We supply small mobile bases to machine builders, who put their own arm, shelf or sensor mast on top and sell the whole machine.
We need a small two-wheel-drive robot base for indoor work, about 500 a year.

1. Payload: 45 kg, its centre over the middle of the deck and up to 100 mm above it.
2. Speed: 2.2 m/s on the level. Drive power: 700 W in total, on a 36 V system.
3. Fully loaded, it climbs 10 % ramps and crosses 10 mm door sills forwards.
4. Size: at most 410 mm long and 410 mm wide, with the deck no higher than 220 mm. At least 50 mm clear under the body.
5. It turns on the spot in a 700 mm aisle.
6. Mass: at most 13 kg, so that one person can lift it.
7. Two hours between charges in stop-and-go work, with payload electronics taking 25 W on average.
8. It charges from the 42 V, 3 A charger that our customers have, which ends in a three-pin GX16 plug.
9. Customers bolt their payload down with M5 screws from above, without opening the base. Some also lay two slotted aluminium rails lengthwise, each 20 wide, 10 high and 250 mm long. These must not stand above the deck.
10. The payload gets 19 V at up to 5 A on a 5.5 x 2.5 barrel plug, and sends its commands over USB-C. These plugs, up to 40 mm long, must not stand out of the base.
11. Emergency stop within reach from outside. From full speed and load it stops within 1.5 m, and does not restart by itself.
12. Hard indoor floors, sometimes damp from mopping.
13. Battery and main fuse can be changed with hand tools, with the wheels left on.
14. Cost: a middle-priced product. Our customers compare prices, but a failure in their machine costs them more.

Processes and suppliers are open.

The designer's answer:

**What 45 kg on a short base asks for**

1. *Speed changes are held to 2 m/s².* The payload's centre is 194 + 100 = 294 mm above the floor and 95 mm behind the drive axle. Alone, it would tip forward at 9.81 x 95 / 294 = 3.2 m/s². In reverse the castors swing under the body and touch the floor 72 mm from the middle, which gives 2.4 m/s². On the way down a 10 % ramp, braking at 2 m/s² would count as 3.0 on the level, and in reverse that could tip it. So the controller board carries a tilt sensor, and on ramps the controller holds speed changes to 1 m/s², which count as 2.0, and speed to 1.5 m/s. Only braking on the way up stays at 2 m/s², as it counts as 1.0 there.
2. *Each drive wheel needs about 5 N m, and more for short spells.* The mass is 11.3 + 45 = 56.3 kg. Speeding up takes 56.3 x 2 x 0.0825 / 2 = 4.6 N m a wheel, rolling drag apart. A 10 % ramp adds 55 N, or 2.3 N m. A 10 mm sill takes 173 N x 39.4 mm = 6.8 N m, and 7.8 when the castors cross it.

**Four wheels under a 292 mm body**

3. *Gearless hub motors drive the wheels.* Gearmotors on the wheel axis would have (410 - 2 x 41 - 2 x 10) / 2 = 154 mm each at the width limit. They would fill the drive end, where the payload's supply has to stand, and add a reducer a side. Hub motors leave that room free. Each is rated 350 W, 5 N m and 12 N m peak. At 16 rpm/V it could run at 480 rpm on an empty 30 V pack, and 2.2 m/s needs 255.
4. *Two castors carry the other end.* With one on the centreline, the tipping line in reverse would pass 48 mm from the payload's centre, and 1.6 m/s² square to that line would tip it. Two, 168 mm apart, put that line at 104 mm and raise the limit to 3.5. The price is four wheels without springs, so one can go light on an uneven floor. Whether a drive wheel then still grips has to be tested, and a pivot for the castors worked out if not.
5. *The castor wheels are 96 mm.* They carry about 207 N together, 441 x 95 / 233 = 180 N of it from the payload. At a 10 mm sill the push shifts load onto them, 246 N in all, and so takes 0.77 x 246 = 190 N; 50 mm wheels would take about 320 N, more than the motors' 291. Swung toward each other, the wheels pass with 168 - 2 x 81 = 6 mm between them.
6. *The body is a low tub with a raised ledge.* The tub's floor, at 62.5 mm, keeps the battery low. The ledge, at 120 mm, lets the castors turn beneath it.

**Holding wheels to a plastic body**

7. *Each axle lies in an aluminium saddle under a steel cap.* The tyre's middle is 42 mm outside the clamp. About twice the static load, 380 N, bends the 16 mm hollow C45 axle with 16 N m. At its flat the section modulus is about 326 mm³, so the stress is 49 MPa. The cap presses on the flat with about 12 kN; over half the flat's 9.3 mm width that holds 56 N m against the motor's 12.
8. *Two aluminium plates join saddles and castors.* Hung on the ledge alone, a castor would work its stem loose in 3 mm of plastic. A 4 mm drive plate lies in the tub. A 3 mm castor plate lies on the ledge, its sides folded up into beams that reach down to the drive plate by legs. A steel bar joins the castor stems.
9. *Frame screws clamp metal only.* Steel spacers as thick as the wall sit in the plastic, so creep can't loosen the joints. Steel sole plates under the floor support the side walls.

**A deck that others bolt to**

10. *Two channels, 24 wide and 11 deep, take rails below the deck.* T-shaped notches leave the rails' slots open at the ends. Eight M5 brass inserts in the channel floors, on an 80 x 150 pattern, take payloads on feet or spacers 12 mm high. Blind bosses keep long screws off the battery.
11. *The payload's sockets face up, 42 mm under a deck opening.* Plugs of 40 mm stay below the deck.

**Energy, stopping and leads**

12. *The pack is 36 V and 4.4 Ah, or 158 Wh.* It gives the drives 20 A, which is 720 W.
13. *Braking is electric.* From 2.2 m/s on the level it returns up to 113 N x 2.2 = 249 W. With a full pack, a 4.7 ohm resistor takes 43.5² / 4.7 = 403 W.
14. *The stop button has two contacts.* One cuts the drives off the pack. The other tells the processor, which stays powered, brakes, and waits for the button's release and a new command.
15. *Motor leads leave through the hollow axles and never flex.* They pass round the battery's sides, tied to the castor plate's beams. The stop button's wires have a loop of slack and a plug, so the cover lifts off.

**Making 500 a year**

- Shells: injection-moulded PC-ABS, 3 mm walls with 3° of draft, and slides for side openings.
- Hubs and motor covers: die-cast A380, with bearing seats and spigots turned afterwards.
- Plates, bracket, stem bar, caps and strap: laser-cut, and folded where needed. A new hole needs no tool.
- Saddles: milled. Heat bar: sawn. Axles, stator carriers and back rings: turned.
- Bought: wound stators, magnets, tyres, bearings, castors, battery, converter, sockets and switches.
- Controller, power and Hall boards: made to our layout.

**Assembly**

1. Build each motor outward from its axle: stator and sensors, then the hub with ring, magnets and tyre, then the cover.
2. Push the nut plates and spacers into the lower shell. Lay in the drive plate with its saddles, then the castor plate.
3. Fit castors, stem bar and nuts. Turn the tub over and screw on the sole plates.
4. Pass the axles through the walls and tighten the caps.
5. Fit switch, charge socket, payload supply and boards.
6. Strap in the battery, then join and tie the leads.
7. Plug in the stop button, connect the pack last, and fit the upper shell with eight M4 screws.

For service, the payload comes off, and those eight screws open the base. The fuse then pulls out, and two nuts free the battery strap.

**Check against the brief**

1. Payload 45 kg: to be tested. With the load on the four middle inserts the deck should sag about 0.65 mm.
2. Speed 2.2 m/s: met by motor speed. 700 W on 36 V: met as the motors' nominal rating, 2 x 350 W; at the wheels, 5 N m at 2.2 m/s gives only 2 x 5 x 26.7 = 267 W. Whether that will do has to be asked of the buyer.
3. Ramp: to be tested going up, and coming down at up to 1.5 m/s; missed for running down onto one at 2.2 m/s. Torque is enough, with 2.3 N m a wheel at steady speed and 4.6 while speeding up at 1 m/s². Coming down at 1.5 m/s, the base stops in 1.5² / (2 x 1) = 1.1 m plus reaction time. From 2.2 m/s it would take 2.4 m, so how it slows before a ramp has to be worked out and tested. Sill: to be tested; the castors need 7.8 of the 12 N m, and tyre grip of 190 / 306 = 0.62. A damp floor may not give that, so a run-up has to be worked out.
4. Size: to be checked once wheel brakes have a place, as they won't fit between motor and body; without them 364 long with castors trailing, 368 wide, deck at 194 mm. Clearance: met; 62.5 - 2 - 3.3 = 57 mm under the screw heads.
5. Turning: met; a castor that points straight outward sweeps a 596 mm circle, and the body's corners 526.
6. Mass: to be checked with these brakes; 11.3 kg without them, which leaves 1.7.
7. Two hours: to be tested. It allows a mean draw of 158 / 2 = 79 W, wheel brakes included. A payload that takes its full 95 W all the time won't get two hours.
8. Charger: met by a three-pin GX16 socket for 7 A and ten cells at 4.2 V; the buyer has yet to give the plug's pin order.
9. Payload screws and rails: met; the channels are 265 mm long for rails of 250.
10. USB and hidden plugs: met, with 42 mm of depth for 40. Payload supply: rated 19 V, 5 A; the converter's heat in the closed body has to be tested.
11. Stop: to be tested forwards; 2.2² / (2 x 2) = 1.2 m plus reaction time, with control software still to be written. In reverse the sum fails: 2 m/s² needs 113 N of grip, but leaves about (552 x 80 - 113 x 260) / 167 = 88 N on the drive wheels. A lower reverse speed has to be worked out.
12. Damp floors: to be tested. The motors have axle seals and the tub has drains, but the body isn't sealed.
13. Service: met.
14. Cost: not costed.

One more danger and one trade-off remain. Standing on a slope is missed: the model has no holding brake, so the base rolls when switched off, and creeps downhill after an emergency stop, when only the shorted windings slow it. Before release a brake has to be worked out for each drive wheel that closes without power, but only after the motors have stopped the base, even if the pack fails at speed. Holding the full load on a ramp takes 55 N, which would slow the empty base at 55 / 11.3 = 4.9 m/s² and could tip it. The motors' Hall sensors, its only measure of travel, resolve 518 / 90 = 5.8 mm of travel, so fine positioning needs the payload's own sensors.

design.py (build123d, millimetres) builds the pieces and their assembly, and ends with product, the parts list, where each made piece names the folder of its shop programs. Its other words: bodies: what moves as one, the first standing still; joins: how the copies of a body hold; joints: a tree, each at 0 in the pose drawn; rolls: how it runs on the floor; cables: drawn only; order: each copy with the way it comes from, and how far; show: about six seconds of the product at work; along: threaded on before the wire is fixed; in_place: wound, tied or threaded where it sits; carries: the load of its use; yearly: how many are made in a year; spec: the ratings, loads, sizes and flows of such a product; drives: what moves each axis; tools: tool points with their payload. Part 1 of 3:

FILE: design.py
"""Two-wheel-drive robot base: two hub motors, two swivel castors and a two-piece moulded shell."""
import math

from build123d import *


# ---- Axes
TYRE_D = 165
AXLE_X, AXLE_Z = -95, TYRE_D / 2
TRACK = 296
HUB_BAR_ANGLE = 45
CASTOR_X, CASTOR_Y = 105, 84
CASTOR_D, CASTOR_TRAIL, CASTOR_ANGLES = 96, 33, (9, 3)  # swung toward each other, the two wheels pass with 6 to spare

# ---- Both shells
BODY_L, BODY_W, CORNER_R = 292, 238, 18  # at the seam
SEAM_Z, DECK_Z, LEDGE_Z, FLOOR_Z = 136, 194, 120, 62.5
WALL, DRAFT = 3, 3
RIB_DRAFT = 0.6
REVEAL = 0.5
ROOT_R = WALL / 2  # inside, where the channels and the deep screw bosses meet the walls
LIP_T, LIP_H, LIP_PLAY = 1.2, 2.5, 0.5  # the play on each side takes up the two mouldings' unequal shrinkage
SEAM_KEY_X, SEAM_KEY_L = 30, 12  # a lug in the rebate enters a gap in the lip, so that the shells close one way round only
SIDE_SCREW_X, END_SCREW_Y, SCREW_INSET = 61, 49.5, 10
M3_CLEAR, M4_CLEAR, M6_CLEAR = 3.4, 4.5, 6.6

# ---- Upper shell
DECK_EDGE_R = 5
CHANNEL_Y, CHANNEL_L, CHANNEL_W, CHANNEL_DEPTH, CHANNEL_DRAFT, CHANNEL_FLOOR_R = 74, 265, 24, 11, 1.5, 1
NOTCH_NECK, NOTCH_W, NOTCH_FLOOR_W = 6.5, 11, 4.5  # the T-slot of a payload rail, continued through the end wall
NOTCH_LIP, NOTCH_SIDE, NOTCH_DEPTH = 2, 3.7, 7
RAIL_HOLE_PITCH, RAIL_HOLE_DROP = 16, 7.8
INSERT_COUNT, INSERT_PITCH_X, INSERT_PITCH_Y = 4, 80, 150  # a row flush in each channel's floor; the payload's feet, or its rails, are bolted down onto them
INSERT_THREAD, INSERT_D, INSERT_L, INSERT_HOLE_DEPTH = 5, 6, 8, 9  # brass heat-set insert M5 x 8
INSERT_BOSS_D = 12  # closed below, so that no payload screw reaches the leads or the battery
WINDOW_X, WINDOW_L, WINDOW_W, WINDOW_R = -70, 76, 90, 8
WELL_D = 9.5
WELL_FLOOR, WELL_BOSS_D, WELL_WEB = 4, 12.6, 6
RIB_T, RIB_Z, DEEP_RIB_Z, END_POCKET = 2, 172, 160, (4.6, 8, 4)
WINDOW_RIBS_X = (-118, -28)  # before and behind the window
CROSS_RIBS_X, DEEP_RIBS_X = (*WINDOW_RIBS_X, -12, 102), (4, 12, SIDE_SCREW_X)  # the deep ones carry a compact payload to the side walls
STOP_X, STOP_Z = 82, 164  # the stop button, in the far side wall, away from the tyre and out of the robot's path

# ---- Lower shell
TUB_END_X, TUB_SLOPE = 9.5, 45
TUB_KNEE_R, LEDGE_ROOT_R, BOTTOM_EDGE_R = 22, 8, 8
NUT_PLATE_W, NUT_PLATE_T, NUT_PLATE_DROP = 11, 4, 4  # its top lies so far under the seam
NUT_PLATE_PLAY, NUT_PLATE_SUNK = 0.2, 0.5
CRUSH_RIB_R, CRUSH, CRUSH_RIB_SPAN = 0.6, 0.08, (-3, 7)  # a crush rib on each side of the slot holds the nut plate in with over 10 N
PICK_SLOT_L, PICK_SLOT_W, PICK_SLOT_DEPTH = 4.5, 1, 1.5
NUT_BOSS_W, NUT_BOSS_SHELF, CORE_OUT_W, CORE_OUT_REACH, CORE_OUT_R = 15, 2, 10.5, 5, 1.5
CORE_OUT_OPEN_Z, CORE_OUT_OPEN_W = 95, 11.4  # below this the deep cores open through the leaning wall, which ends 2.5 thick
LEDGE_RIBS_Y, LEDGE_RIB_X, LEDGE_RIB_T = (-60, -20, 20, 60), 36, 1.5  # on the slope, under the castor plate
SIDE_RIB_Y = 103  # up to the seam, it doubles each side wall where that is low, over the ledge
AXLE_HOLE_D, STEM_HOLE_D = 18, 12.5
FLOOR_SPACER_D, STEM_SPACER_D, SPACER_PRESS = 10, 16, 0.1  # knurled, and as thick as the wall, so that the frame's bolts clamp metal and not plastic
PILOT_D, PILOT_TIP_D, PILOT_HOLE_D, SOLE_PILOT_H, LEDGE_PILOT_H = 4, 3, 4.5, 1.8, 2.8  # moulded pins that locate the sole plates and the castor plate
SOLE_PILOTS_X, LEDGE_PILOT_AT = (-122, -35), (80, 40)
PACK_STOP_Y, PACK_STOP_W, PACK_STOP_L, PACK_STOP_T, PACK_STOP_Z, PACK_STOP_PLAY = 24, 24, 12, 1.8, 92, 0.6  # they hold the battery's foot, and locate the drive plate
DRAIN_AT, DRAIN_D = (-129, 20), 5
PANEL_Z, SWITCH_Y, CHARGE_Y = 116, -80, 80  # main switch and charge socket in the drive-end wall
SWITCH_D, CHARGE_D, JACK_D, USB_D, PANEL_PLAY = 22, 16, 12, 16, 0.4

# ---- Hub motor: z runs outward along the axle from the tyre's middle plane
TYRE_W, TYRE_SHOULDER_R, TYRE_CROWN_DROP, TYRE_CROWN_HALF = 41, 71.5, 2.8, 12
TREAD_COUNT, TREAD_DEPTH, GROOVE_W = 52, 1.4, 1.8
TREAD_NOTCH_Z, TREAD_NOTCH_L = (2.8, 11.5), 5.6
SIPE_FROM, SIPE_W = 14.5, 1.5
SIDE_RING_R = (68, 70)
RIM_D, RIM_Z, RIM_EDGE_R = 132, 21.5, 2
SEAT_D, SEAT_HALF, TYRE_BORE = 126, 18.5, 122  # the tyre is stretched onto its seat
CONE_BASE_D, CONE_TOP_D, CONE_TOP_Z = 118, 99.5, 34
FACE_LIP_W, FACE_Z = 1.8, 32.7
BAR_W, BAR_Z, BAR_RISE = 37, 36, 1.5
HUB_WALL, CAST_DRAFT = 3, 3
HUB_BORE = 113
STACK_FROM, STACK_TO = -12, 18
STATOR_D, STATOR_BORE, YOKE_D, TEETH, TOOTH_W, SHOE_T, SLOT_MOUTH = 100, 60, 69, 27, 4.6, 2, 2.2
COIL_END, COIL_GAP = 4.5, 0.4
AIR_GAP, MAGNETS, MAGNET_T, BOND = 0.5, 30, 3, 0.03  # north and south face the stator in turn; edge to edge, they fill the ring and space each other
MAGNET_STOP_D = 103  # the hub's shoulder, which ring and magnets stand on
RING_FROM, RING_PRESS, RING_CHAMFER = -13, 0.09, 1  # the ring is straight-knurled, and so holds in a hot hub
COVER_T, COVER_SCREWS, COVER_PCD = 3.5, 6, 120
COVER_TAP_DEPTH, COVER_DRILL_DEPTH, M3_TAP_DRILL, M3_SINK_D = 8, 10.5, 2.5, 6.9
SPIGOT_H, SPIGOT_T, SPIGOT_PLAY = 3, 3, 0.08
COVER_BOSS_D, COVER_NOSE_D, COVER_NOSE_Z = 42, 35, -29
INNER_BEARING, INNER_BEARING_Z = (17, 35, 10, 22.8), -22.7  # 6003: bore, outside, width, inner ring
OUTER_BEARING, OUTER_BEARING_Z = (12, 28, 8, 17.1), 21  # 6001
BEARING_PRESS, BEARING_PLAY = 0.02, 0.015  # the outer rings turn, and sit tight (N7); the inner rings slide on the axle (g6)
HUB_BOSS_D, HUB_RELIEF_D, HUB_RELIEF_DEPTH = 35, 22, 2
WAVE_OD, WAVE_ID, WAVE_T, WAVE_H, WAVE_GAP = 22, 17.3, 0.25, 1.2, 0.7  # between the collar and the 6003's inner ring
SEAL_D, SEAL_W, SEAL_STOP_D, SEAL_STOP_T = 28, 4, 24, 1
SEAL_PRESS, SEAL_LIP_GRIP = 0.3, 0.4  # on the diameter
AXLE_D, AXLE_END_Z, AXLE_STEP_Z, AXLE_TIP_Z = 16, -88, -33, 28.5
AXLE_FLAT, AXLE_FLAT_TO, AXLE_BORE, AXLE_BORE_TO = 6.5, -42, 8.5, -1
COLLAR_D, LEAD_HOLE_D, LEAD_HOLE_Z, LEAD_HOLE_FLOOR = 22, 11, -5, 2
BUSH_BORE, MOUTH_BUSH_BORE, BUSH_L, BUSH_FLANGE_T, BUSH_PRESS = 9.8, 7, 5, 1, 0.3  # at both ends of the leads' way through the axle
CARRIER_FROM, CARRIER_HUB_FROM, CARRIER_HUB_TO, CARRIER_FLANGE_D, CARRIER_FLANGE_T = -2, 2, 17, 64, 2
CARRIER_RECESS_D, CARRIER_PLAY, STATOR_PRESS = 52, 0.03, 0.07  # the stator's seat is straight-knurled
CARRIER_WINDOWS, CARRIER_WINDOW_R, CARRIER_WINDOW_W, CARRIER_WINDOW_ARC = 3, 19.5, 10, 60
PARALLEL_KEY_B, PARALLEL_KEY_H, PARALLEL_KEY_L, PARALLEL_KEY_CHAMFER = 5, 5, 12, 0.3  # DIN 6885 A
KEY_SEAT, KEY_PRESS, KEYWAY_TO = 3, 0.02, 10.8
CLIP_GROOVE_D, CLIP_GROOVE_W, CLIP_T = 16.2, 1.1, 1  # DIN 471
HALL_R0, HALL_R1, HALL_ARC, HALL_T, HALL_SLOTS_APART = 36, 51, 96, 1.2, 3
HALL_TAB_W, HALL_TAB_Y, HALL_LEAD_Y = 20, 25, 27.5  # the lead is soldered to a tab over the stator's bore, clear of the coils
LATCH_R, LATCH_W, LATCH_T, LATCH_H, LATCH_PITCH, LATCH_HOLE_D = 49, 4, 1.5, 3, 1.27, 0.75  # TO-92S
INSULATOR_T, BUS_RING_D, BUS_RING_T = 0.8, 65, 2
COVER_DISH, COVER_DISH_D = 3, 100
AXLE_PLAY = 0.04
LEAD_IN = 0.5

# ---- Castor: z up from the floor, the wheel trails toward +x
FORK_TOP, FORK_W, FORK_T, FORK_NOSE_R, FORK_EDGE_R = 106, 42, 2.5, 25, 4
FORK_TAIL_X, FORK_TIP_R, FORK_WAIST_R = 39, 11, 24
CASTOR_W, CASTOR_SHOULDER, CORE_D, CORE_RIM_D, CORE_W = 31, 7, 67, 57.5, 29
GUARD_D, GUARD_T = 55.5, 1.5
CASTOR_BOLT_D, CASTOR_BOLT_L = 10, 55
CASTOR_BEARING = (10, 30, 9, 16.4)  # 6200
HEAD_D, KINGPIN_D, STEM_D, STEM_L = 44, 12, 12, 30
UPPER_RACE, LOWER_RACE = (16, 5, 18), (11, 4, 14)  # track radius, ball, count
FORK_EDGE_POINTS = ((9, 57), (-5, 70), (-18, 82))  # on the legs' curved leading edge

# ---- Frame inside the lower shell
DRIVE_PLATE_X, DRIVE_PLATE_W, DRIVE_PLATE_T, PLATE_CORNER_R = (-122, 0), 212, 4, 6
BOSS_NOTCH_W, BOSS_NOTCH_DEPTH = 22, 8.5
FOOT_SCREW_Y = 88
SOLE_X, SOLE_Y, SOLE_T = (-130, 0), (75, 107), 2  # a strip under each side of the tub, which carries the side wall
STEM_BAR_W, STEM_BAR_L, STEM_BAR_T = 26, 188, 4  # joins the two castor stems, and takes a sideways blow on either
CASTOR_PLATE_X, CASTOR_PLATE_W, CASTOR_PLATE_T = (8, 127), 201, 3
CASTOR_FLANGE_H, CASTOR_BEND_R = 28, 3  # its sides are folded up into beams
LEG_X, LEG_RELIEF, LEG_SHOULDER_X, FOOT_Y = (-18, 0), 2, -6, 79  # each beam stands on the drive plate by a leg
SADDLE_L, SADDLE_W, SADDLE_GAP, CAP_T, CAP_CORNER_R = 48, 44, 1, 6, 3
SADDLE_PITCH_X, SADDLE_PITCH_Y, DOWEL_D, DOWEL_L, DOWEL_PITCH, DOWEL_PRESS = 28, 26, 4, 8, 28, 0.03
DOWEL_SLOT_L, DOWEL_SLOT_PLAY = 5, 0.04  # one dowel is pressed into the saddle; the other stands in a slot, and only clocks it
CLINCH_HOLE_D, STANDOFF_D, STANDOFF_L, STRAP_STUD_D, MODULE_STUD_D = 8.7, 4.2, 10, 4, 3
TIE_X, TIE_LOOP, TIE_W, TIE_T, TIE_HOLE_D = -1, 13, 2.5, 1, 3.2  # a cable tie holds each side's loom to the beam
BRACKET_X, BRACKET_W, BRACKET_TOP, BRACKET_FOOT_L, BRACKET_STUD_AT = -105, 76, 150, 22, (-89, 30)  # it stands under the window, of the castor plate's sheet
SHELF_L, SHELF_W, SOCKET_X, JACK_Y, USB_Y = 34, 48, -83, -12, 12  # the payload's sockets face up at the window

# ---- Battery and electrics
BATTERY_X, BATTERY_L, BATTERY_W, BATTERY_H, BATTERY_R = -33, 60, 136, 90, 5
PAD_L, PAD_W, PAD_T, PAD_R, PAD_FITTED = 26, 120, 5, 3, 3.4
STRAP_W, STRAP_T, STRAP_R, STRAP_PLAY, STRAP_STUD_Y, STRAP_FOOT_Y = 28, 2, 3, 0.5, 80, 87
STRAP_TAB_W, STRAP_TAB_H = 72, 18
BUFFER_H, BUFFER_T, BUFFER_FITTED = 78, 3, 2  # foam on the pack's front and back, between the strap's tabs and between the tub's stops
BOARD_T, BOARD_R, BOARD_HOLE_D = 1.6, 3, 3.2
CONTROLLER_X, CONTROLLER_L, CONTROLLER_W = 83, 88, 140
POWER_X, POWER_L, POWER_W, POWER_HOLES, POWER_WIRES = 22, 32, 130, (16, 76), (0, -27, 180)  # under the closed deck, behind the battery
PHASE_PAD_X, PHASE_PAD_Y, WIRE_HOLE_D, FET_X = -39.5, (17, 32, 47), 3, -26  # on the controller
CONTROLLER_HOLES = [(FET_X, -58), (FET_X, 0), (FET_X, 58), (38, -64), (38, 64)]  # three screws in the transistors' row draw the board onto the pads
HEAT_BAR_W, HEAT_BAR_L, HEAT_BAR_T, HEAT_BAR_PITCH, HEAT_BAR_HOLE_D = 12, 110, 5, 80, 5
THERMAL_PAD_L, THERMAL_PAD_T, THERMAL_PAD_R = 44, 2.5, 1  # one under each motor's bridges; the board squeezes it to 2
TILT_SENSOR = (3, 2.5, 0.8)  # in the middle of the controller
# Plugs on the boards: x, y, turn
CONTROLLER_PLUGS = {"supply": (-39, 0, 90), "left hall": (24, -57, 0), "right hall": (24, 57, 0), "can": (39.5, 34, 90), "logic": (39.5, -18, 90), "brake": (37, 47, 90)}
POWER_PLUGS = {"battery": (0, 23, 0), "fuse": (-3, 0, 0), "converter": (-10, -58.5, 0), "switch": (-1, -60.5, 0), "logic": (8.5, -60.5, 0), "charge": (-9, 59.5, 0), "stop": (6, 61, 0)}
XT60, XT60_PITCH = (15.6, 8.2, 24), 7.2  # mated pair: length, width, height
VH_PLUG, VH_PITCH = (7.9, 8.5, 14), 3.96
XT60_PINS, VH_PINS, FUSE_PINS = (XT60_PITCH, 0, 4.5), (VH_PITCH, 0, 1.7), (9.92, 3.4, 1.78)  # pitches and hole
PIN_L, PIN_PLAY = 3, 0.3
PH_W, PH_H, PH_PITCH = 4.5, 8, 2
FUSE_HOLDER, FUSE = (16, 6.8, 7.5), (11, 3.8, 9)
CONVERTER_Z, CONVERTER, CONVERTER_FLANGE_W, CONVERTER_PITCH = 109, (74, 54, 32), 74, 64  # upright on the bracket's front
ADAPTER_AT, ADAPTER, ADAPTER_PITCH = (54, 82.5), (46, 24, 12), 56
RESISTOR_AT, RESISTOR, RESISTOR_PITCH, RESISTOR_TAG_L = (47, -80), (49, 14, 15), (39.7, 21.4), 10
EAR_T, EAR_W, RESISTOR_EAR_W = 2, 10, 6.6
STOP_D, STOP_HOLE_D, STOP_NECK_L, STOP_COLLAR, STOP_COLLAR_H = 16, 16.2, 9.5, 20, 5  # the stop button, by its data sheet
STOP_HEAD, STOP_HEAD_H, STOP_RISE, STOP_TRAVEL, STOP_PANEL, STOP_NUT, STOP_NUT_H = 30, 14, 27, 4, 2, 20, 4
STOP_DEEP, STOP_BLOCK_W, STOP_BLOCK_L, STOP_TERM_W, STOP_TERM_T, STOP_TERM_L = 28, 8.8, 17.8, 2.8, 0.5, 6
BULLET_D, BULLET_L, BULLET_Z = 6.5, 24, 108
MOTOR_LEAD_D, PHASE_LEAD_D, POWER_LEAD_D, SMALL_LEAD_D, SIGNAL_LEAD_D = 2.4, 4, 3.5, 2, 2.6
STOP_LEAD_D, STOP_LEAD_PITCH = 1.2, 1.7
SWITCH_LEAD_D = STOP_LEAD_D  # 0.14 mm2; a JST PH contact takes 0.8 to 1.5 over the insulation
BULLETS = {"red": (-104, 44), "blue": (-113, 55), "yellow": (-113, 47)}
PHASE_ARCHES = {"red": [(-113, 51, 171), (-95, 70, 173), (-70, 84, 165)],  # corners of each lead's arch under the deck, beside the window, on its way round the battery
                "blue": [(-116, 64, 167), (-95, 74, 176), (-67, 89, 171)],
                "yellow": [(-117, 54, 164), (-117, 96, 171), (-71, 95, 164)]}


def tan(degrees):
    return math.tan(math.radians(degrees))


def polar(radius, degrees):
    return radius * math.cos(math.radians(degrees)), radius * math.sin(math.radians(degrees))


UP, DOWN = (Align.CENTER, Align.CENTER, Align.MIN), (Align.CENTER, Align.CENTER, Align.MAX)
# The eight shell screws; each place has its x axis pointing out through the wall.
SHELL_SCREWS = [Location((sx * SIDE_SCREW_X, sy * (BODY_W / 2 - SCREW_INSET), 0), (0, 0, 90 * sy)) for sy in (-1, 1) for sx in (-1, 1)]
SHELL_SCREWS += [Location((sx * (BODY_L / 2 - SCREW_INSET), sy * END_SCREW_Y, 0), (0, 0, 90 - 90 * sx)) for sx in (-1, 1) for sy in (-1, 1)]
NUT_PLATE_Z = SEAM_Z - NUT_PLATE_DROP - NUT_PLATE_T
INSERT_Z = DECK_Z - CHANNEL_DEPTH
PAYLOAD_INSERTS = [Pos(0, 0, INSERT_Z) * place for place in GridLocations(INSERT_PITCH_X, INSERT_PITCH_Y, INSERT_COUNT, 2)]
PANEL_X = -BODY_L / 2 + (SEAM_Z - PANEL_Z) * tan(DRAFT)
PANEL_HOLES = [(SWITCH_Y, SWITCH_D), (CHARGE_Y, CHARGE_D)]
STOP_Y = BODY_W / 2 - (STOP_Z - SEAM_Z) * tan(DRAFT)
PACK_ROOM = BATTERY_L + 2 * BUFFER_FITTED
# The battery's four stops; each place has its x axis pointing away from the pack.
PACK_STOPS = [Location((BATTERY_X + sx * PACK_ROOM / 2, sy * PACK_STOP_Y, 0), (0, 0, 90 - 90 * sx)) for sx in (-1, 1) for sy in (-1, 1)]


def seam_outline(inset=0):
    with BuildSketch() as outline:
        RectangleRounded(BODY_L - 2 * inset, BODY_W - 2 * inset, CORNER_R - inset)
    return outline.sketch


def seam_band(outer, inner, key_gap=0):
    with BuildSketch() as band:
        add(seam_outline(outer))
        add(seam_outline(inner), mode=Mode.SUBTRACT)
        if key_gap:
            with Locations((SEAM_KEY_X, -BODY_W / 2)):
                Rectangle(key_gap, 4 * WALL, mode=Mode.SUBTRACT)
    return band.sketch


def upper_body(inset=0):
    """The upper shell as a solid with its two rail channels, or the same shape so far inside it."""
    with BuildPart() as channels:
        with BuildSketch(Plane.XY.offset(DECK_Z)):
            with GridLocations(0, 2 * CHANNEL_Y, 1, 2):
                Rectangle(CHANNEL_L + 2 * inset, CHANNEL_W + 2 * inset)
        extrude(amount=-CHANNEL_DEPTH - inset, taper=CHANNEL_DRAFT)
        fillet(channels.edges().group_by(Axis.Z)[0].filter_by(Axis.X), CHANNEL_FLOOR_R + inset)
        if inset:
            with BuildSketch(Plane.XY.offset(DECK_Z)):  # the blocks that join the channels to the end walls
                with GridLocations(0, 2 * CHANNEL_Y, 1, 2):
                    Rectangle(BODY_L, CHANNEL_W + inset / 2)
            extrude(amount=-CHANNEL_DEPTH - inset, taper=CHANNEL_DRAFT)
    with BuildPart() as body:
        extrude(Plane.XY.offset(SEAM_Z) * seam_outline(inset), amount=DECK_Z - SEAM_Z - inset, taper=DRAFT)
        fillet(body.edges().group_by(Axis.Z)[-1], max(DECK_EDGE_R - inset, 1.5))
        add(channels.part, mode=Mode.SUBTRACT)
        if inset:
            fillet(body.edges(Select.NEW), ROOT_R)
    return body.part


def rail_end_cores():
    """The T-slot notch and two screw holes at the +x end of each channel."""
    half = [(NOTCH_NECK / 2, 2), (NOTCH_NECK / 2, -NOTCH_LIP), (NOTCH_W / 2, -NOTCH_LIP), (NOTCH_W / 2, -NOTCH_SIDE), (NOTCH_FLOOR_W / 2, -NOTCH_DEPTH)]
    with BuildPart() as cores:
        for side in (-1, 1):
            with BuildSketch(Plane.YZ.offset(BODY_L / 2)):
                with Locations((side * CHANNEL_Y, DECK_Z)):
                    Polygon(*[(-y, z) for y, z in half], *half[::-1], align=None)
                    with Locations((-RAIL_HOLE_PITCH / 2, -RAIL_HOLE_DROP), (RAIL_HOLE_PITCH / 2, -RAIL_HOLE_DROP)):
                        Circle(M4_CLEAR / 2 + 0.1)
            extrude(amount=-(BODY_L - CHANNEL_L) / 2 - 1, taper=RIB_DRAFT)
    return cores.part


def rail_end_pockets():
    """The blocks at the channels' ends are cored out from below."""
    length, width, depth = END_POCKET
    with BuildPart() as pockets:
        with BuildSketch(Plane.XY.offset(DECK_Z - CHANNEL_DEPTH - WALL - ROOT_R)):
            with GridLocations(CHANNEL_L + 2 * WALL + length, 2 * CHANNEL_Y, 2, 2):
                RectangleRounded(length, width, 1)
        extrude(amount=depth + ROOT_R, taper=DRAFT)
    return pockets.part


def deck_openings():
    """The window for the payload's leads, the eight screw wells, and the blind holes for the payload's inserts."""
    well = DECK_Z - SEAM_Z - WELL_FLOOR
    with BuildPart() as openings:
        with BuildSketch(Plane.XY.offset(DECK_Z)):
            with Locations((WINDOW_X, 0)):
                RectangleRounded(WINDOW_L, WINDOW_W, WINDOW_R)
        extrude(amount=-WALL, taper=DRAFT)
        with Locations(*[place * Pos(0, 0, DECK_Z) for place in SHELL_SCREWS]):
            Cone(WELL_D / 2 - well * tan(RIB_DRAFT), WELL_D / 2, well, align=DOWN)
        with Locations(*PAYLOAD_INSERTS):
            Cylinder(INSERT_D / 2, INSERT_HOLE_DEPTH, align=DOWN)
    return openings.part


def insert_boss():
    """It hangs under a channel's floor, whose top is z = 0, down to the ribs' edge."""
    r, depth = INSERT_BOSS_D / 2, INSERT_Z - RIB_Z
    root = (r + (depth - WALL) * tan(RIB_DRAFT), -WALL)
    with BuildPart() as boss:
        with BuildSketch(Plane.XZ) as outline:
            Polygon((0, -depth), (r, -depth), root, (r + WALL, -WALL), (r + WALL, 0), (0, 0), align=None)
            fillet(outline.vertices().sort_by_distance(root)[0], ROOT_R / 2)
        revolve(axis=Axis.Z)
    return boss.part


def stop_hole_core():
    with BuildPart() as core:
        with BuildSketch(Plane.XZ.offset(-BODY_W / 2)):
            with Locations((STOP_X, STOP_Z)):
                Circle(STOP_HOLE_D / 2)
        extrude(amount=2 * WALL)
    return core.part


def make_upper_shell():
    height = DECK_Z - SEAM_Z
    with BuildPart() as ribs:  # screw tubes with their webs, and the ribs and insert bosses under the deck
        with BuildSketch(Plane.XY.offset(SEAM_Z)):
            with Locations(*SHELL_SCREWS):
                Rectangle(SCREW_INSET, WELL_WEB, align=(Align.MIN, Align.CENTER))
        extrude(amount=height, taper=-DRAFT)
        with Locations(*[place * Pos(0, 0, SEAM_Z) for place in SHELL_SCREWS]):
            Cone(WELL_BOSS_D / 2, WELL_BOSS_D / 2 + height * tan(RIB_DRAFT), height, align=UP)
        for places, edge_z in ((CROSS_RIBS_X, RIB_Z), (DEEP_RIBS_X, DEEP_RIB_Z)):
            with BuildSketch(Plane.XY.offset(DECK_Z)):
                with Locations(*[(x, 0) for x in places]):
                    Rectangle(RIB_T, BODY_W)
            extrude(amount=edge_z - DECK_Z, taper=RIB_DRAFT)
        with BuildSketch(Plane.XY.offset(DECK_Z)):
            with Locations(*grid(WINDOW_RIBS_X[1], 0, 0, 2 * CHANNEL_Y)):
                Rectangle((CHANNEL_L + WALL) / 2 - WINDOW_RIBS_X[1], RIB_T, align=(Align.MIN, Align.CENTER))
        extrude(amount=RIB_Z - DECK_Z, taper=RIB_DRAFT)
        with Locations(*PAYLOAD_INSERTS):
            add(insert_boss())
    with BuildPart() as room:
        add(upper_body(WALL))
        add(ribs.part, mode=Mode.SUBTRACT)
    with BuildPart() as shell:
        add(upper_body())
        add(room.part, mode=Mode.SUBTRACT)
        extrude(Plane.XY.offset(SEAM_Z) * seam_band(WALL - LIP_T - LIP_PLAY, WALL + LIP_PLAY, SEAM_KEY_L), amount=LIP_H + LIP_PLAY, mode=Mode.SUBTRACT)  # rebate
        add(deck_openings(), mode=Mode.SUBTRACT)
        add(stop_hole_core(), mode=Mode.SUBTRACT)
        add(rail_end_pockets(), mode=Mode.SUBTRACT)
        with Locations(*[place * Pos(0, 0, DECK_Z) for place in SHELL_SCREWS]):
            Cylinder(M4_CLEAR / 2, height, align=DOWN, mode=Mode.SUBTRACT)
        with PolarLocations(0, 2):
            add(rail_end_cores(), mode=Mode.SUBTRACT)
    return shell.part


def lower_body(inset=0):
    """The lower shell as a solid: tub, slope and castor ledge, or the same shape so far inside it."""
    knee_x = TUB_END_X - inset * tan(TUB_SLOPE / 2)
    root_x = knee_x + (LEDGE_Z - FLOOR_Z) / tan(TUB_SLOPE)
    with BuildPart() as body:
        extrude(Plane.XY.offset(SEAM_Z) * seam_outline(inset), amount=FLOOR_Z - SEAM_Z - 1, taper=DRAFT)
        with BuildSketch(Plane.XZ) as side:
            Polygon((-BODY_L, FLOOR_Z + inset), (knee_x, FLOOR_Z + inset), (root_x, LEDGE_Z + inset), (BODY_L, LEDGE_Z + inset), (BODY_L, DECK_Z), (-BODY_L, DECK_Z), align=None)
            fillet(side.vertices().sort_by_distance((knee_x, FLOOR_Z))[0], TUB_KNEE_R - inset)
            fillet(side.vertices().sort_by_distance((root_x, LEDGE_Z))[0], LEDGE_ROOT_R + inset)
        extrude(amount=BODY_W, both=True, mode=Mode.INTERSECT)
        fillet([e for e in body.edges() if e.bounding_box().max.Z < LEDGE_Z + inset + 0.1 and (abs(e.center().Y) > 1 or abs(e.center().X) > BODY_L / 2 - CORNER_R)], BOTTOM_EDGE_R - inset)
    return body.part


def nut_plate_outline(play=0, reach=SCREW_INSET - NUT_PLATE_SUNK):
    with BuildSketch() as outline:
        Circle(NUT_PLATE_W / 2 + play)
        Rectangle(reach, NUT_PLATE_W + 2 * play, align=(Align.MIN, Align.CENTER))
    return outline.sketch


def nut_slot_core():
    with BuildPart() as core:
        extrude(Plane.XY.offset(NUT_PLATE_Z - NUT_PLATE_PLAY) * nut_plate_outline(NUT_PLATE_PLAY, SCREW_INSET + 1), amount=NUT_PLATE_T + NUT_PLATE_PLAY)
        with BuildSketch(Plane.YZ.offset(CRUSH_RIB_SPAN[0])):
            with Locations(*grid(0, NUT_PLATE_Z + NUT_PLATE_T / 2, NUT_PLATE_W + 2 * (CRUSH_RIB_R - CRUSH), 0)):
                Circle(CRUSH_RIB_R)
        extrude(amount=CRUSH_RIB_SPAN[1] - CRUSH_RIB_SPAN[0], mode=Mode.SUBTRACT)
    return core.part


def boss_cores():
    """The screw bosses are cored out from below."""
    with BuildSketch() as outline:
        add(nut_plate_outline((CORE_OUT_W - NUT_PLATE_W) / 2, CORE_OUT_W))
        split(bisect_by=Plane.YZ.offset(CORE_OUT_REACH), keep=Keep.BOTTOM)
        fillet(outline.vertices().group_by(Axis.X)[-1], CORE_OUT_R)
    with BuildPart() as cores:
        with BuildSketch(Plane.XY.offset(NUT_PLATE_Z - NUT_BOSS_SHELF)):
            with Locations(*SHELL_SCREWS):
                add(outline.sketch)
        extrude(amount=FLOOR_Z - SEAM_Z, taper=-RIB_DRAFT)
        with BuildSketch(Plane.XY.offset(CORE_OUT_OPEN_Z)):
            with Locations(*[place for place in SHELL_SCREWS if place.position.X < TUB_END_X]):
                Rectangle(SCREW_INSET, CORE_OUT_OPEN_W, align=(Align.MIN, Align.CENTER))
        extrude(amount=FLOOR_Z - CORE_OUT_OPEN_Z - 1, taper=-RIB_DRAFT)
    return cores.part


def pack_stop():
    """A channel that stands on the tub's floor with its back to the battery, bevelled to lead the pack in."""
    with BuildPart() as stop:
        with BuildSketch(Plane.XY.offset(PACK_STOP_Z)) as channel:
            Rectangle(PACK_STOP_L, PACK_STOP_W, align=(Align.MIN, Align.CENTER))
            with Locations((PACK_STOP_T, 0)):
                Rectangle(PACK_STOP_L, PACK_STOP_W - 2 * PACK_STOP_T, align=(Align.MIN, Align.CENTER), mode=Mode.SUBTRACT)
        extrude(amount=FLOOR_Z - PACK_STOP_Z, taper=-RIB_DRAFT)
        chamfer(stop.edges().group_by(Axis.Z)[-1].sort_by(Axis.X)[0], PACK_STOP_T / 2)
    return stop.part


def pilots(places, height, align):
    """Tapered pins that stand on z = 0, or hang from it."""
    with BuildPart() as pins:
        with Locations(*places):
            Cone(*[d / 2 for d in (PILOT_D, PILOT_TIP_D)][::1 if align == UP else -1], height, align=align)
    return pins.part


def make_lower_shell():
    height = SEAM_Z - FLOOR_Z
    with BuildPart() as bosses:
        with BuildSketch(Plane.XY.offset(SEAM_Z)):
            with Locations(*SHELL_SCREWS):
                add(nut_plate_outline((NUT_BOSS_W - NUT_PLATE_W) / 2, SCREW_INSET))
        extrude(amount=-height, taper=-RIB_DRAFT)
    with BuildPart() as ribs:
        with BuildSketch(Plane.XY.offset(LEDGE_Z + WALL)):
            with Locations(*[(LEDGE_RIB_X, y) for y in LEDGE_RIBS_Y]):
                Rectangle(CASTOR_X - LEDGE_RIB_X, LEDGE_RIB_T, align=(Align.MIN, Align.CENTER))
        with BuildSketch(Plane.XY.offset(SEAM_Z)):
            with Locations(*both_sides(LEDGE_RIB_X, SIDE_RIB_Y)):
                Rectangle(BODY_L / 2 - LEDGE_RIB_X, LEDGE_RIB_T, align=(Align.MIN, Align.CENTER))
        extrude(amount=-height, taper=-RIB_DRAFT)
        with Locations(*PACK_STOPS):
            add(pack_stop())
    with BuildPart() as room:
        add(lower_body(WALL))
        add(bosses.part, mode=Mode.SUBTRACT)
        fillet([e for e in room.edges(Select.NEW) if e.center().X < TUB_END_X and e.center().Z < NUT_PLATE_Z], ROOT_R)
        add(ribs.part, mode=Mode.SUBTRACT)
    with BuildPart() as shell:
        add(lower_body())
        add(room.part, mode=Mode.SUBTRACT)
        extrude(Plane.XY.offset(SEAM_Z) * seam_band(WALL - LIP_T, WALL, SEAM_KEY_L + 4 * LIP_PLAY), amount=LIP_H)  # locating lip
        add(Pos(0, 0, FLOOR_Z) * pilots(SOLE_PILOTS, SOLE_PILOT_H, DOWN))
        add(Pos(0, 0, LEDGE_Z + WALL) * pilots(LEDGE_PILOTS, LEDGE_PILOT_H, UP))
        extrude(Plane.XY.offset(SEAM_Z) * seam_band(-1, REVEAL), amount=-REVEAL, mode=Mode.SUBTRACT)
        with Locations(*SHELL_SCREWS):
            add(nut_slot_core(), mode=Mode.SUBTRACT)
        add(boss_cores(), mode=Mode.SUBTRACT)
        with Locations(*[place * Pos(0, 0, SEAM_Z) for place in SHELL_SCREWS]):
            Cylinder(M4_CLEAR / 2, SEAM_Z - NUT_PLATE_Z + NUT_BOSS_SHELF + 1, align=DOWN, mode=Mode.SUBTRACT)
        with BuildSketch(Plane.XZ):
            with Locations((AXLE_X, AXLE_Z)):
                Circle(AXLE_HOLE_D / 2)
        extrude(amount=BODY_W, both=True, mode=Mode.SUBTRACT)
        with BuildSketch(Plane.YZ.offset(PANEL_X)):
            for y, d in PANEL_HOLES:
                with Locations((y, PANEL_Z)):
                    Circle((d + PANEL_PLAY) / 2)
        extrude(amount=2 * WALL, both=True, mode=Mode.SUBTRACT)
        with BuildSketch(Plane.XY.offset(LEDGE_Z)):
            with Locations((CASTOR_X, -CASTOR_Y), (CASTOR_X, CASTOR_Y)):
                Circle((STEM_SPACER_D - SPACER_PRESS) / 2)
        extrude(amount=WALL, mode=Mode.SUBTRACT)
        with BuildSketch(Plane.XY.offset(FLOOR_Z)):
            with Locations(*FLOOR_SCREWS):
                Circle((FLOOR_SPACER_D - SPACER_PRESS) / 2)
            add(holes(both_sides(*DRAIN_AT), DRAIN_D))
        extrude(amount=WALL, mode=Mode.SUBTRACT)
    return shell.part


def make_nut_plate():
    with BuildPart() as plate:
        extrude(nut_plate_outline(), amount=NUT_PLATE_T)
        Cylinder(2, NUT_PLATE_T, align=UP, mode=Mode.SUBTRACT)  # M4
        with BuildSketch(Plane.YZ.offset(SCREW_INSET - NUT_PLATE_SUNK)):
            with Locations((0, NUT_PLATE_T / 2)):
                SlotOverall(PICK_SLOT_L, PICK_SLOT_W)
        extrude(amount=-PICK_SLOT_DEPTH, mode=Mode.SUBTRACT)
    return plate.part


def section(*points):
    """A closed outline of (radius, z) points, ready to revolve about z."""
    with BuildSketch(Plane.XZ) as outline:
        Polygon(*points, align=None)
    return outline.sketch


def tyre_section(under=0):
    """The tyre's outline, or the level of its groove floors so far under the tread."""
    r, half = TYRE_D / 2 - under, TYRE_W / 2 - under / 2
    with BuildSketch(Plane.XZ) as outline:
        with BuildLine():
            crown = ThreePointArc((r - TYRE_CROWN_DROP, under / 2 - TYRE_CROWN_HALF), (r, 0), (r - TYRE_CROWN_DROP, TYRE_CROWN_HALF - under / 2))
            for end, s in ((0, -1), (1, 1)):
                TangentArc(crown @ end, (TYRE_SHOULDER_R, s * half), tangent=(crown % end) * s)
                Polyline((TYRE_SHOULDER_R, s * half), (RIM_D / 2 + 0.1, s * half), (RIM_D / 2 + 0.1, s * SEAT_HALF), (TYRE_BORE / 2, s * SEAT_HALF))
            Line((TYRE_BORE / 2, -SEAT_HALF), (TYRE_BORE / 2, SEAT_HALF))
        make_face()
    return outline.sketch


def make_tyre():
    root = Plane.YZ.offset(TYRE_SHOULDER_R - 0.6).location
    with BuildPart() as pitch:  # one cross groove with its notches, and the two sipes beside it
        with BuildSketch(Rot(0, 0, 90 / TREAD_COUNT) * root):
            with GridLocations(0, SIPE_FROM + TYRE_W / 2 + 1, 1, 2):
                Rectangle(SIPE_W, TYRE_W / 2 + 1 - SIPE_FROM)
        with BuildSketch(Rot(0, 0, 270 / TREAD_COUNT) * root):
            Rectangle(GROOVE_W, TYRE_W + 2)
            with Locations(*[(0, s * z) for z in TREAD_NOTCH_Z for s in (-1, 1)]):
                Rectangle(TREAD_NOTCH_L, GROOVE_W)
        extrude(amount=TYRE_D / 2 - TYRE_SHOULDER_R + 1)
        revolve(tyre_section(TREAD_DEPTH), Axis.Z, mode=Mode.SUBTRACT)
    with BuildPart() as tyre:
        revolve(tyre_section(), Axis.Z)
        for r in SIDE_RING_R:
            for s in (-1, 1):
                revolve(section((r - 0.5, s * TYRE_W / 2), (r - 0.2, s * (TYRE_W / 2 + 0.4)), (r + 0.2, s * (TYRE_W / 2 + 0.4)), (r + 0.5, s * TYRE_W / 2)), Axis.Z)
        with PolarLocations(0, TREAD_COUNT):
            add(pitch.part, mode=Mode.SUBTRACT)
    return tyre.part


RING_BORE = STATOR_D + 2 * (AIR_GAP + MAGNET_T)
OUTER_SEAT_Z = OUTER_BEARING_Z + OUTER_BEARING[2]
COVER_Z = -SEAT_HALF - COVER_T
COLLAR_Z = INNER_BEARING_Z + INNER_BEARING[2] + WAVE_GAP
WAVE_Z = COLLAR_Z - (WAVE_GAP + WAVE_H) / 2
SEAL_Z = INNER_BEARING_Z - SEAL_STOP_T - SEAL_W


def hub_face():
    """The hub's closed end as cast, from the rim outward: cone, lipped face and raised bar."""
    lip = CONE_TOP_D / 2 - FACE_LIP_W
    with BuildPart() as bar:
        with BuildSketch(Plane.XY.offset(RIM_Z - 1)):
            Circle(BAR_W / 2 + 0.7)
            Rectangle(RIM_D / 2, BAR_W + 1.4, align=(Align.MIN, Align.CENTER))
        extrude(amount=BAR_Z - RIM_Z + 1, taper=CAST_DRAFT)
        revolve(section((0, RIM_Z - 1), (CONE_BASE_D / 2 + BAR_RISE + 1, RIM_Z - 1), (CONE_TOP_D / 2 - 0.5, BAR_Z), (0, BAR_Z)), Axis.Z, mode=Mode.INTERSECT)
    with BuildPart() as face:
        with BuildSketch(Plane.XZ) as cone:
            Polygon((0, RIM_Z - 1), (RIM_D / 2 - HUB_WALL, RIM_Z - 1), (RIM_D / 2 - HUB_WALL, RIM_Z), (CONE_BASE_D / 2, RIM_Z), (CONE_TOP_D / 2, CONE_TOP_Z), (lip, CONE_TOP_Z), (lip - 0.7, FACE_Z), (0, FACE_Z), align=None)
            fillet(cone.vertices().sort_by_distance((CONE_BASE_D / 2, RIM_Z))[0], 1)
        revolve(axis=Axis.Z)
        add(bar.part)
    return face.part


def hub_dish():
    """The room as cast behind the hub's face, round the bearing boss."""
    roof = FACE_Z - HUB_WALL
    with BuildPart() as dish:
        with BuildSketch(Plane.XZ) as room:
            Polygon((0, STACK_TO), (MAGNET_STOP_D / 2, STACK_TO), (MAGNET_STOP_D / 2 - 0.4, RIM_Z + 3), (CONE_TOP_D / 2 - 1.5, roof), (HUB_BOSS_D / 2 + 0.5, roof), (HUB_BOSS_D / 2, OUTER_BEARING_Z), (0, OUTER_BEARING_Z), align=None)
            fillet(room.vertices().group_by(Axis.Y)[-1], 2)
        revolve(axis=Axis.Z)
        with BuildSketch(Plane.XY.offset(roof)):  # the bar is cored out from behind
            with Locations(((HUB_BOSS_D + CONE_TOP_D) / 4 - 1.5, 0)):
                RectangleRounded((CONE_TOP_D - HUB_BOSS_D) / 2 - 13, BAR_W - 4 * HUB_WALL, 5)
        extrude(amount=BAR_Z - FACE_Z, taper=20)
    return dish.part


def make_hub():
    bore, seat = HUB_BORE / 2, (OUTER_BEARING[1] - BEARING_PRESS) / 2
    with BuildPart() as hub:
        with BuildSketch(Plane.XZ) as drum:
            Polygon((0, -SEAT_HALF), (SEAT_D / 2 - LEAD_IN, -SEAT_HALF), (SEAT_D / 2, LEAD_IN - SEAT_HALF), (SEAT_D / 2, SEAT_HALF), (RIM_D / 2, SEAT_HALF), (RIM_D / 2, RIM_Z), (0, RIM_Z), align=None)
            fillet(drum.vertices().sort_by_distance((RIM_D / 2, RIM_Z))[0], RIM_EDGE_R)
        revolve(axis=Axis.Z)
        add(hub_face())
        add(hub_dish(), mode=Mode.SUBTRACT)
        revolve(section((0, -SEAT_HALF), (bore + LEAD_IN, -SEAT_HALF), (bore, LEAD_IN - SEAT_HALF), (bore, STACK_TO), (0, STACK_TO)), Axis.Z, mode=Mode.SUBTRACT)
        revolve(section((0, OUTER_BEARING_Z), (seat + LEAD_IN, OUTER_BEARING_Z), (seat, OUTER_BEARING_Z + LEAD_IN), (seat, OUTER_SEAT_Z), (HUB_RELIEF_D / 2, OUTER_SEAT_Z),
                        (HUB_RELIEF_D / 2 - 1, OUTER_SEAT_Z + HUB_RELIEF_DEPTH), (0, OUTER_SEAT_Z + HUB_RELIEF_DEPTH)), Axis.Z, mode=Mode.SUBTRACT)  # seat of the 6001
        with Locations((0, 0, -SEAT_HALF)):
            with PolarLocations(COVER_PCD / 2, COVER_SCREWS):
                Cylinder(1.5, COVER_TAP_DEPTH, align=UP, mode=Mode.SUBTRACT)  # M3
                Cylinder(M3_TAP_DRILL / 2, COVER_DRILL_DEPTH, align=UP, mode=Mode.SUBTRACT)
    return hub.part


def cover_dish():
    """The room as cast inside the cover, round its bearing boss."""
    floor, top = -SEAT_HALF - COVER_DISH, INNER_BEARING_Z + INNER_BEARING[2]
    spigot = HUB_BORE / 2 - SPIGOT_T
    with BuildSketch(Plane.XZ) as room:
        Polygon((COVER_BOSS_D / 2, top), (COVER_BOSS_D / 2 + 0.6, floor), (spigot - 0.5, floor), (spigot, top), align=None)
        fillet(room.vertices().group_by(Axis.Y)[0], 1.5)
    return room.sketch

def cover_outline():
    """The cover's turned faces as (radius, z), from the seal's bore over the outside to the spigot."""
    spigot, face = (HUB_BORE - SPIGOT_PLAY) / 2, COVER_Z - COVER_DISH + 0.5
    return [(SEAL_D / 2 + LEAD_IN, COVER_NOSE_Z), (COVER_NOSE_D / 2, COVER_NOSE_Z), (COVER_BOSS_D / 2, face), (COVER_DISH_D / 2 + 2, face), (COVER_DISH_D / 2 + 4.5, COVER_Z),
            (RIM_D / 2 - 1, COVER_Z), (RIM_D / 2, COVER_Z + 1), (RIM_D / 2, -SEAT_HALF), (spigot, -SEAT_HALF), (spigot, SPIGOT_H - SEAT_HALF - LEAD_IN), (spigot - LEAD_IN, SPIGOT_H - SEAT_HALF)]


def make_motor_cover():
    seat, top = (INNER_BEARING[1] - BEARING_PRESS) / 2, INNER_BEARING_Z + INNER_BEARING[2]
    with BuildPart() as cover:
        revolve(section(*cover_outline(), (COVER_BOSS_D / 2 + 2, SPIGOT_H - SEAT_HALF), (COVER_BOSS_D / 2 + 2, top), (seat + LEAD_IN, top), (seat, top - LEAD_IN), (seat, INNER_BEARING_Z), (SEAL_STOP_D / 2, INNER_BEARING_Z),
                        (SEAL_STOP_D / 2, SEAL_Z + SEAL_W), (SEAL_D / 2, SEAL_Z + SEAL_W), (SEAL_D / 2, COVER_NOSE_Z + LEAD_IN)), Axis.Z)
        revolve(cover_dish(), Axis.Z, mode=Mode.SUBTRACT)
        with Locations((0, 0, COVER_Z)):
            with PolarLocations(COVER_PCD / 2, COVER_SCREWS):
                Cylinder(M3_CLEAR / 2, COVER_T, align=UP, mode=Mode.SUBTRACT)
                Cone(M3_SINK_D / 2, 0.5, M3_SINK_D / 2 - 0.5, align=UP, mode=Mode.SUBTRACT)
    return cover.part


def make_back_ring():
    outside, bore = (HUB_BORE + RING_PRESS) / 2, RING_BORE / 2
    with BuildPart() as ring:
        revolve(section((bore, RING_FROM + LEAD_IN), (bore + LEAD_IN, RING_FROM), (outside, RING_FROM), (outside, STACK_TO - RING_CHAMFER), (outside - RING_CHAMFER, STACK_TO), (bore, STACK_TO)), Axis.Z)
    return ring.part


def make_magnet():
    inner, outer = STATOR_D / 2 + AIR_GAP, RING_BORE / 2 - BOND
    with BuildPart() as magnet:
        revolve(section((inner, STACK_FROM), (outer, STACK_FROM), (outer, STACK_TO), (inner, STACK_TO)), Axis.Z, 360 / MAGNETS - math.degrees(BOND / inner))
    return magnet.part


FIRST_TOOTH = 90 + 180 / TEETH  # a slot lies at +y, under the middle of the Hall board
LATCH_ANGLES = [90 + k * HALL_SLOTS_APART * 360 / TEETH for k in (-1, 0, 1)]
LATCH_PLACES = [Rot(0, 0, a) * Pos(LATCH_R, 0, 0) for a in LATCH_ANGLES]
HALL_Z = STACK_FROM - COIL_END  # the board's underside lies on the coil ends, its parts face the cover


def stator_teeth(bore, outside):
    with BuildSketch() as teeth:
        Circle(YOKE_D / 2)
        with PolarLocations(0, TEETH, start_angle=FIRST_TOOTH):
            Rectangle(outside / 2, TOOTH_W, align=(Align.MIN, Align.CENTER))
        Circle(bore / 2, mode=Mode.SUBTRACT)
    return teeth.sketch


def make_stator_stack():
    with BuildPart() as stack:
        with BuildSketch(Plane.XY.offset(STACK_FROM)):
            Circle(STATOR_D / 2)
            Circle(STATOR_D / 2 - SHOE_T, mode=Mode.SUBTRACT)
            with PolarLocations(STATOR_D / 2, TEETH, start_angle=90):
                Rectangle(4 * SHOE_T, SLOT_MOUTH, mode=Mode.SUBTRACT)
            add(stator_teeth(STATOR_BORE, STATOR_D - SHOE_T))
        extrude(amount=STACK_TO - STACK_FROM)
        with Locations(*[place * Pos(0.5, 0, STACK_FROM) for place in LATCH_PLACES]):  # pockets for the Hall latches
            Box(LATCH_T + 1.1, LATCH_W + 0.1, LATCH_H, align=UP, mode=Mode.SUBTRACT)
    return stack.part


def make_stator_insulator():
    with BuildPart() as insulator:
        extrude(stator_teeth(CARRIER_FLANGE_D + 1, STATOR_D - SHOE_T), amount=INSULATOR_T)
    return insulator.part


def make_stator_winding():
    """27 coils, and the bundle of wires that joins them in three phases."""
    stack, middle = STACK_TO - STACK_FROM, (STACK_FROM + STACK_TO) / 2
    with BuildPart() as coil:
        for r in (YOKE_D / 2 + 0.7, STATOR_D / 2 - SHOE_T - 0.7):
            wide = 2 * r * tan(180 / TEETH) - COIL_GAP
            with BuildSketch(Plane.YZ.offset(r)):
                with Locations((0, middle)):
                    RectangleRounded(wide, stack + 2 * COIL_END, 0.4 * wide)
        loft(ruled=True)
        with Locations((0, 0, middle)):
            Box(STATOR_D, TOOTH_W + 0.1, stack + 2 * INSULATOR_T, mode=Mode.SUBTRACT)
    top = STACK_FROM - INSULATOR_T - 0.1
    with BuildPart() as winding:
        revolve(section((BUS_RING_D / 2, top - BUS_RING_T), (YOKE_D / 2 + 1.5, top - BUS_RING_T), (YOKE_D / 2 + 1.5, top), (BUS_RING_D / 2, top)), Axis.Z)
        with PolarLocations(0, TEETH, start_angle=FIRST_TOOTH):
            add(coil.part)
    return winding.part


def make_stator_carrier():
    rim, recess, bore, end = (STATOR_BORE + STATOR_PRESS) / 2, CARRIER_RECESS_D / 2, INNER_BEARING[0] / 2, STACK_TO + CARRIER_FLANGE_T
    with BuildPart() as carrier:
        revolve(section((bore, CARRIER_HUB_FROM + LEAD_IN), (bore + LEAD_IN, CARRIER_HUB_FROM), (recess, CARRIER_HUB_FROM), (recess, CARRIER_FROM), (rim - RING_CHAMFER, CARRIER_FROM), (rim, CARRIER_FROM + RING_CHAMFER), (rim, STACK_TO),
                        (CARRIER_FLANGE_D / 2, STACK_TO), (CARRIER_FLANGE_D / 2, end), (recess, end), (recess, CARRIER_HUB_TO), (bore, CARRIER_HUB_TO)), Axis.Z)
        with BuildSketch(Plane.XY.offset(CARRIER_FROM)):
            Rectangle(KEYWAY_TO, PARALLEL_KEY_B, align=(Align.MIN, Align.CENTER))
            for k in range(CARRIER_WINDOWS):
                with BuildLine(mode=Mode.PRIVATE):
                    arc = CenterArc((0, 0), CARRIER_WINDOW_R, (k + 0.5) * 360 / CARRIER_WINDOWS - CARRIER_WINDOW_ARC / 2, CARRIER_WINDOW_ARC)
                SlotArc(arc, CARRIER_WINDOW_W)
        extrude(amount=end - CARRIER_FROM, mode=Mode.SUBTRACT)
    return carrier.part


KEY_Z = (CARRIER_HUB_FROM + CARRIER_HUB_TO) / 2
AXLE_SEATS = [(bore - BEARING_PLAY) / 2 for bore, *_ in (INNER_BEARING, OUTER_BEARING)]


def axle_outline():
    """The axle's turned faces as (radius, z), from the clamped end to the tip."""
    (seat, tip), clamp, fit, groove = AXLE_SEATS, (AXLE_D - AXLE_PLAY) / 2, (INNER_BEARING[0] - CARRIER_PLAY) / 2, CLIP_GROOVE_D / 2
    return [(clamp - LEAD_IN, AXLE_END_Z), (clamp, AXLE_END_Z + LEAD_IN), (clamp, AXLE_STEP_Z), (seat, AXLE_STEP_Z + 1.5), (seat, COLLAR_Z), (COLLAR_D / 2, COLLAR_Z), (COLLAR_D / 2, CARRIER_HUB_FROM),
            (fit, CARRIER_HUB_FROM), (fit, CARRIER_HUB_TO), (groove, CARRIER_HUB_TO), (groove, CARRIER_HUB_TO + CLIP_GROOVE_W), (fit, CARRIER_HUB_TO + CLIP_GROOVE_W), (fit, OUTER_BEARING_Z - LEAD_IN),
            (fit - LEAD_IN, OUTER_BEARING_Z), (tip, OUTER_BEARING_Z), (tip, AXLE_TIP_Z - LEAD_IN), (tip - LEAD_IN, AXLE_TIP_Z)]


def make_axle():
    bore = AXLE_BORE / 2
    with BuildPart() as axle:
        revolve(section(*axle_outline(), (0, AXLE_TIP_Z), (0, AXLE_BORE_TO + bore * tan(20)), (bore, AXLE_BORE_TO), (bore, AXLE_END_Z + LEAD_IN), (bore + LEAD_IN, AXLE_END_Z)), Axis.Z)
        with Locations((0, AXLE_FLAT, AXLE_END_Z)):
            Box(AXLE_D, AXLE_D, AXLE_FLAT_TO - AXLE_END_Z, align=(Align.CENTER, Align.MIN, Align.MIN), mode=Mode.SUBTRACT)
        with BuildSketch(Plane.XZ.offset(-LEAD_HOLE_FLOOR)):  # the leads' way out of the bore
            with Locations((0, LEAD_HOLE_Z)):
                Circle(LEAD_HOLE_D / 2)
        extrude(amount=-COLLAR_D, mode=Mode.SUBTRACT)
        with BuildSketch(Plane.XZ.offset(KEY_SEAT - INNER_BEARING[0] / 2)):
            with Locations((0, KEY_Z)):
                SlotOverall(PARALLEL_KEY_L, PARALLEL_KEY_B - KEY_PRESS, rotation=90)
        extrude(amount=-PARALLEL_KEY_B, mode=Mode.SUBTRACT)
    return axle.part


def cable_bush(hole_d, bore_d):
    bore, outside, flange = bore_d / 2, (hole_d + BUSH_PRESS) / 2, hole_d / 2 + 1.5
    with BuildPart() as bush:
        revolve(section((bore, -BUSH_L), (outside - 0.3, -BUSH_L), (outside, 1 - BUSH_L), (outside, 0), (flange, 0), (flange, BUSH_FLANGE_T), (bore + LEAD_IN, BUSH_FLANGE_T), (bore, 0)), Axis.Z)
    return bush.part


LATCH_HOLES = [(place * Pos(0, k * LATCH_PITCH, 0)).position for place in LATCH_PLACES for k in (-1, 0, 1)]


def make_hall_board():
    with BuildPart() as board:
        with BuildSketch() as outline:
            Circle(HALL_R1)
            Circle(HALL_R0, mode=Mode.SUBTRACT)
            Polygon((0, 0), polar(2 * HALL_R1, 90 - HALL_ARC / 2), polar(2 * HALL_R1, 90 + HALL_ARC / 2), align=None, mode=Mode.INTERSECT)
            with Locations((0, HALL_TAB_Y)):
                RectangleRounded(HALL_TAB_W, HALL_R0 - HALL_TAB_Y + 2, 1, align=(Align.CENTER, Align.MIN))
            fillet([v for v in outline.vertices() if abs(v.X) < HALL_TAB_W and HALL_TAB_Y + 2 < v.Y < HALL_R0], 1)
            with Locations(*LATCH_HOLES):
                Circle(LATCH_HOLE_D / 2, mode=Mode.SUBTRACT)
        extrude(amount=HALL_T)
    return board.part


def make_hall_latch():
    with BuildPart() as latch:
        Box(LATCH_T, LATCH_W, LATCH_H, align=UP)
        with GridLocations(0, LATCH_PITCH, 1, 3):
            Box(0.45, 0.45, COIL_END + HALL_T + 0.5, align=DOWN)
    return latch.part


def bearing_ring(bore, outside, width):
    with BuildPart() as ring:
        Cylinder(outside / 2, width, align=UP)
        Cylinder(bore / 2, width, align=UP, mode=Mode.SUBTRACT)
        chamfer(ring.edges().filter_by(GeomType.CIRCLE), 0.3)
    return ring.part


def bearing(bore, outside, width, inner_ring):
    return bearing_ring(bore, inner_ring, width), bearing_ring(inner_ring + 0.1, outside, width)


def make_wave_washer():
    wave = (WAVE_H - WAVE_T) / 2
    rims = [Edge.make_spline([(*polar(d / 2, a), wave + wave * math.cos(math.radians(3 * a))) for a in range(0, 360, 10)], periodic=True) for d in (WAVE_ID, WAVE_OD)]
    with BuildPart() as washer:
        extrude(Face.make_surface_from_curves(*rims), amount=WAVE_T, dir=(0, 0, 1))
    return washer.part


def make_seal():
    shaft, bore = (INNER_BEARING[0] - SEAL_LIP_GRIP) / 2, (SEAL_D + SEAL_PRESS) / 2
    with BuildPart() as seal:
        revolve(section((shaft + 1, 0), (bore, 0), (bore, SEAL_W - 0.4), (bore - 0.4, SEAL_W), (bore - 1.4, SEAL_W), (bore - 1.4, 1.2), (shaft + 1.8, 1.2), (shaft + 1.5, SEAL_W - 0.3), (shaft + 0.7, SEAL_W - 0.3), (shaft, SEAL_W - 1.1)), Axis.Z)
    return seal.part


def make_key():
    with BuildPart() as key:
        with BuildSketch():
            SlotOverall(PARALLEL_KEY_L, PARALLEL_KEY_B)
        extrude(amount=PARALLEL_KEY_H)
        chamfer(key.faces().sort_by(Axis.Z)[0].edges() + key.faces().sort_by(Axis.Z)[-1].edges(), PARALLEL_KEY_CHAMFER)
    return key.part


def make_circlip():
    inner, width, lug, gap = CLIP_GROOVE_D / 2, 2.3, 3.8, 3.3
    with BuildPart() as clip:
        with BuildSketch():
            with Locations((0, 0.2 * width)):
                Circle(inner + 0.8 * width)
            Rectangle(gap + 2 * lug, inner + lug, align=(Align.CENTER, Align.MAX))
            Circle(inner + lug, mode=Mode.INTERSECT)
            Circle(inner, mode=Mode.SUBTRACT)
            Rectangle(gap, inner + 2 * lug, align=(Align.CENTER, Align.MAX), mode=Mode.SUBTRACT)
            with Locations((-gap, -inner - 1.5), (gap, -inner - 1.5)):
                Circle(0.85, mode=Mode.SUBTRACT)
        extrude(amount=CLIP_T)
    return clip.part


CASTOR_AXLE = Location((CASTOR_TRAIL, 0, CASTOR_D / 2), (90, 0, 0))  # its z points to -y


def fork_body(inset=0):
    """The pressed fork before its legs are trimmed: a round nose that blends into two parallel cheeks."""
    r, half = FORK_NOSE_R - inset, FORK_W / 2 - inset
    with BuildPart() as body:
        with BuildSketch(Plane.XY.offset(FORK_TOP - inset)) as plan:
            Circle(r)
            Rectangle(2 * CASTOR_TRAIL, 2 * half, align=(Align.MIN, Align.CENTER))
            fillet([v for v in plan.vertices() if 0 < v.X < r and abs(v.Y) > 1], FORK_WAIST_R + inset)
        extrude(amount=-CASTOR_D)
        fillet([e for e in body.edges().group_by(Axis.Z)[-1] if e.center().X < 2 * CASTOR_TRAIL - 1], FORK_EDGE_R - inset)
    return body.part


def make_castor_fork():
    axle_z = CASTOR_D / 2
    with BuildPart() as fork:
        add(fork_body())
        add(fork_body(FORK_T), mode=Mode.SUBTRACT)
        with BuildSketch(Plane.XZ):
            with BuildLine():
                tip = CenterArc((CASTOR_TRAIL, axle_z), FORK_TIP_R, 6, -141)
                edge = Spline(tip @ 1, *FORK_EDGE_POINTS, (-FORK_NOSE_R - 1, FORK_TOP - 14), tangents=(tip % 1, (-0.6, 0.8)))
                Polyline(edge @ 1, (-FORK_NOSE_R - 1, FORK_TOP + 1), (FORK_TAIL_X, FORK_TOP + 1), tip @ 0)
            make_face()
            with Locations((CASTOR_TRAIL, axle_z)):
                Circle(CASTOR_BOLT_D / 2 + 0.1, mode=Mode.SUBTRACT)
        extrude(amount=FORK_W, both=True, mode=Mode.INTERSECT)
        with Locations((0, 0, FORK_TOP)):
            Cylinder(KINGPIN_D / 2 + 0.1, FORK_T, align=DOWN, mode=Mode.SUBTRACT)
    return fork.part
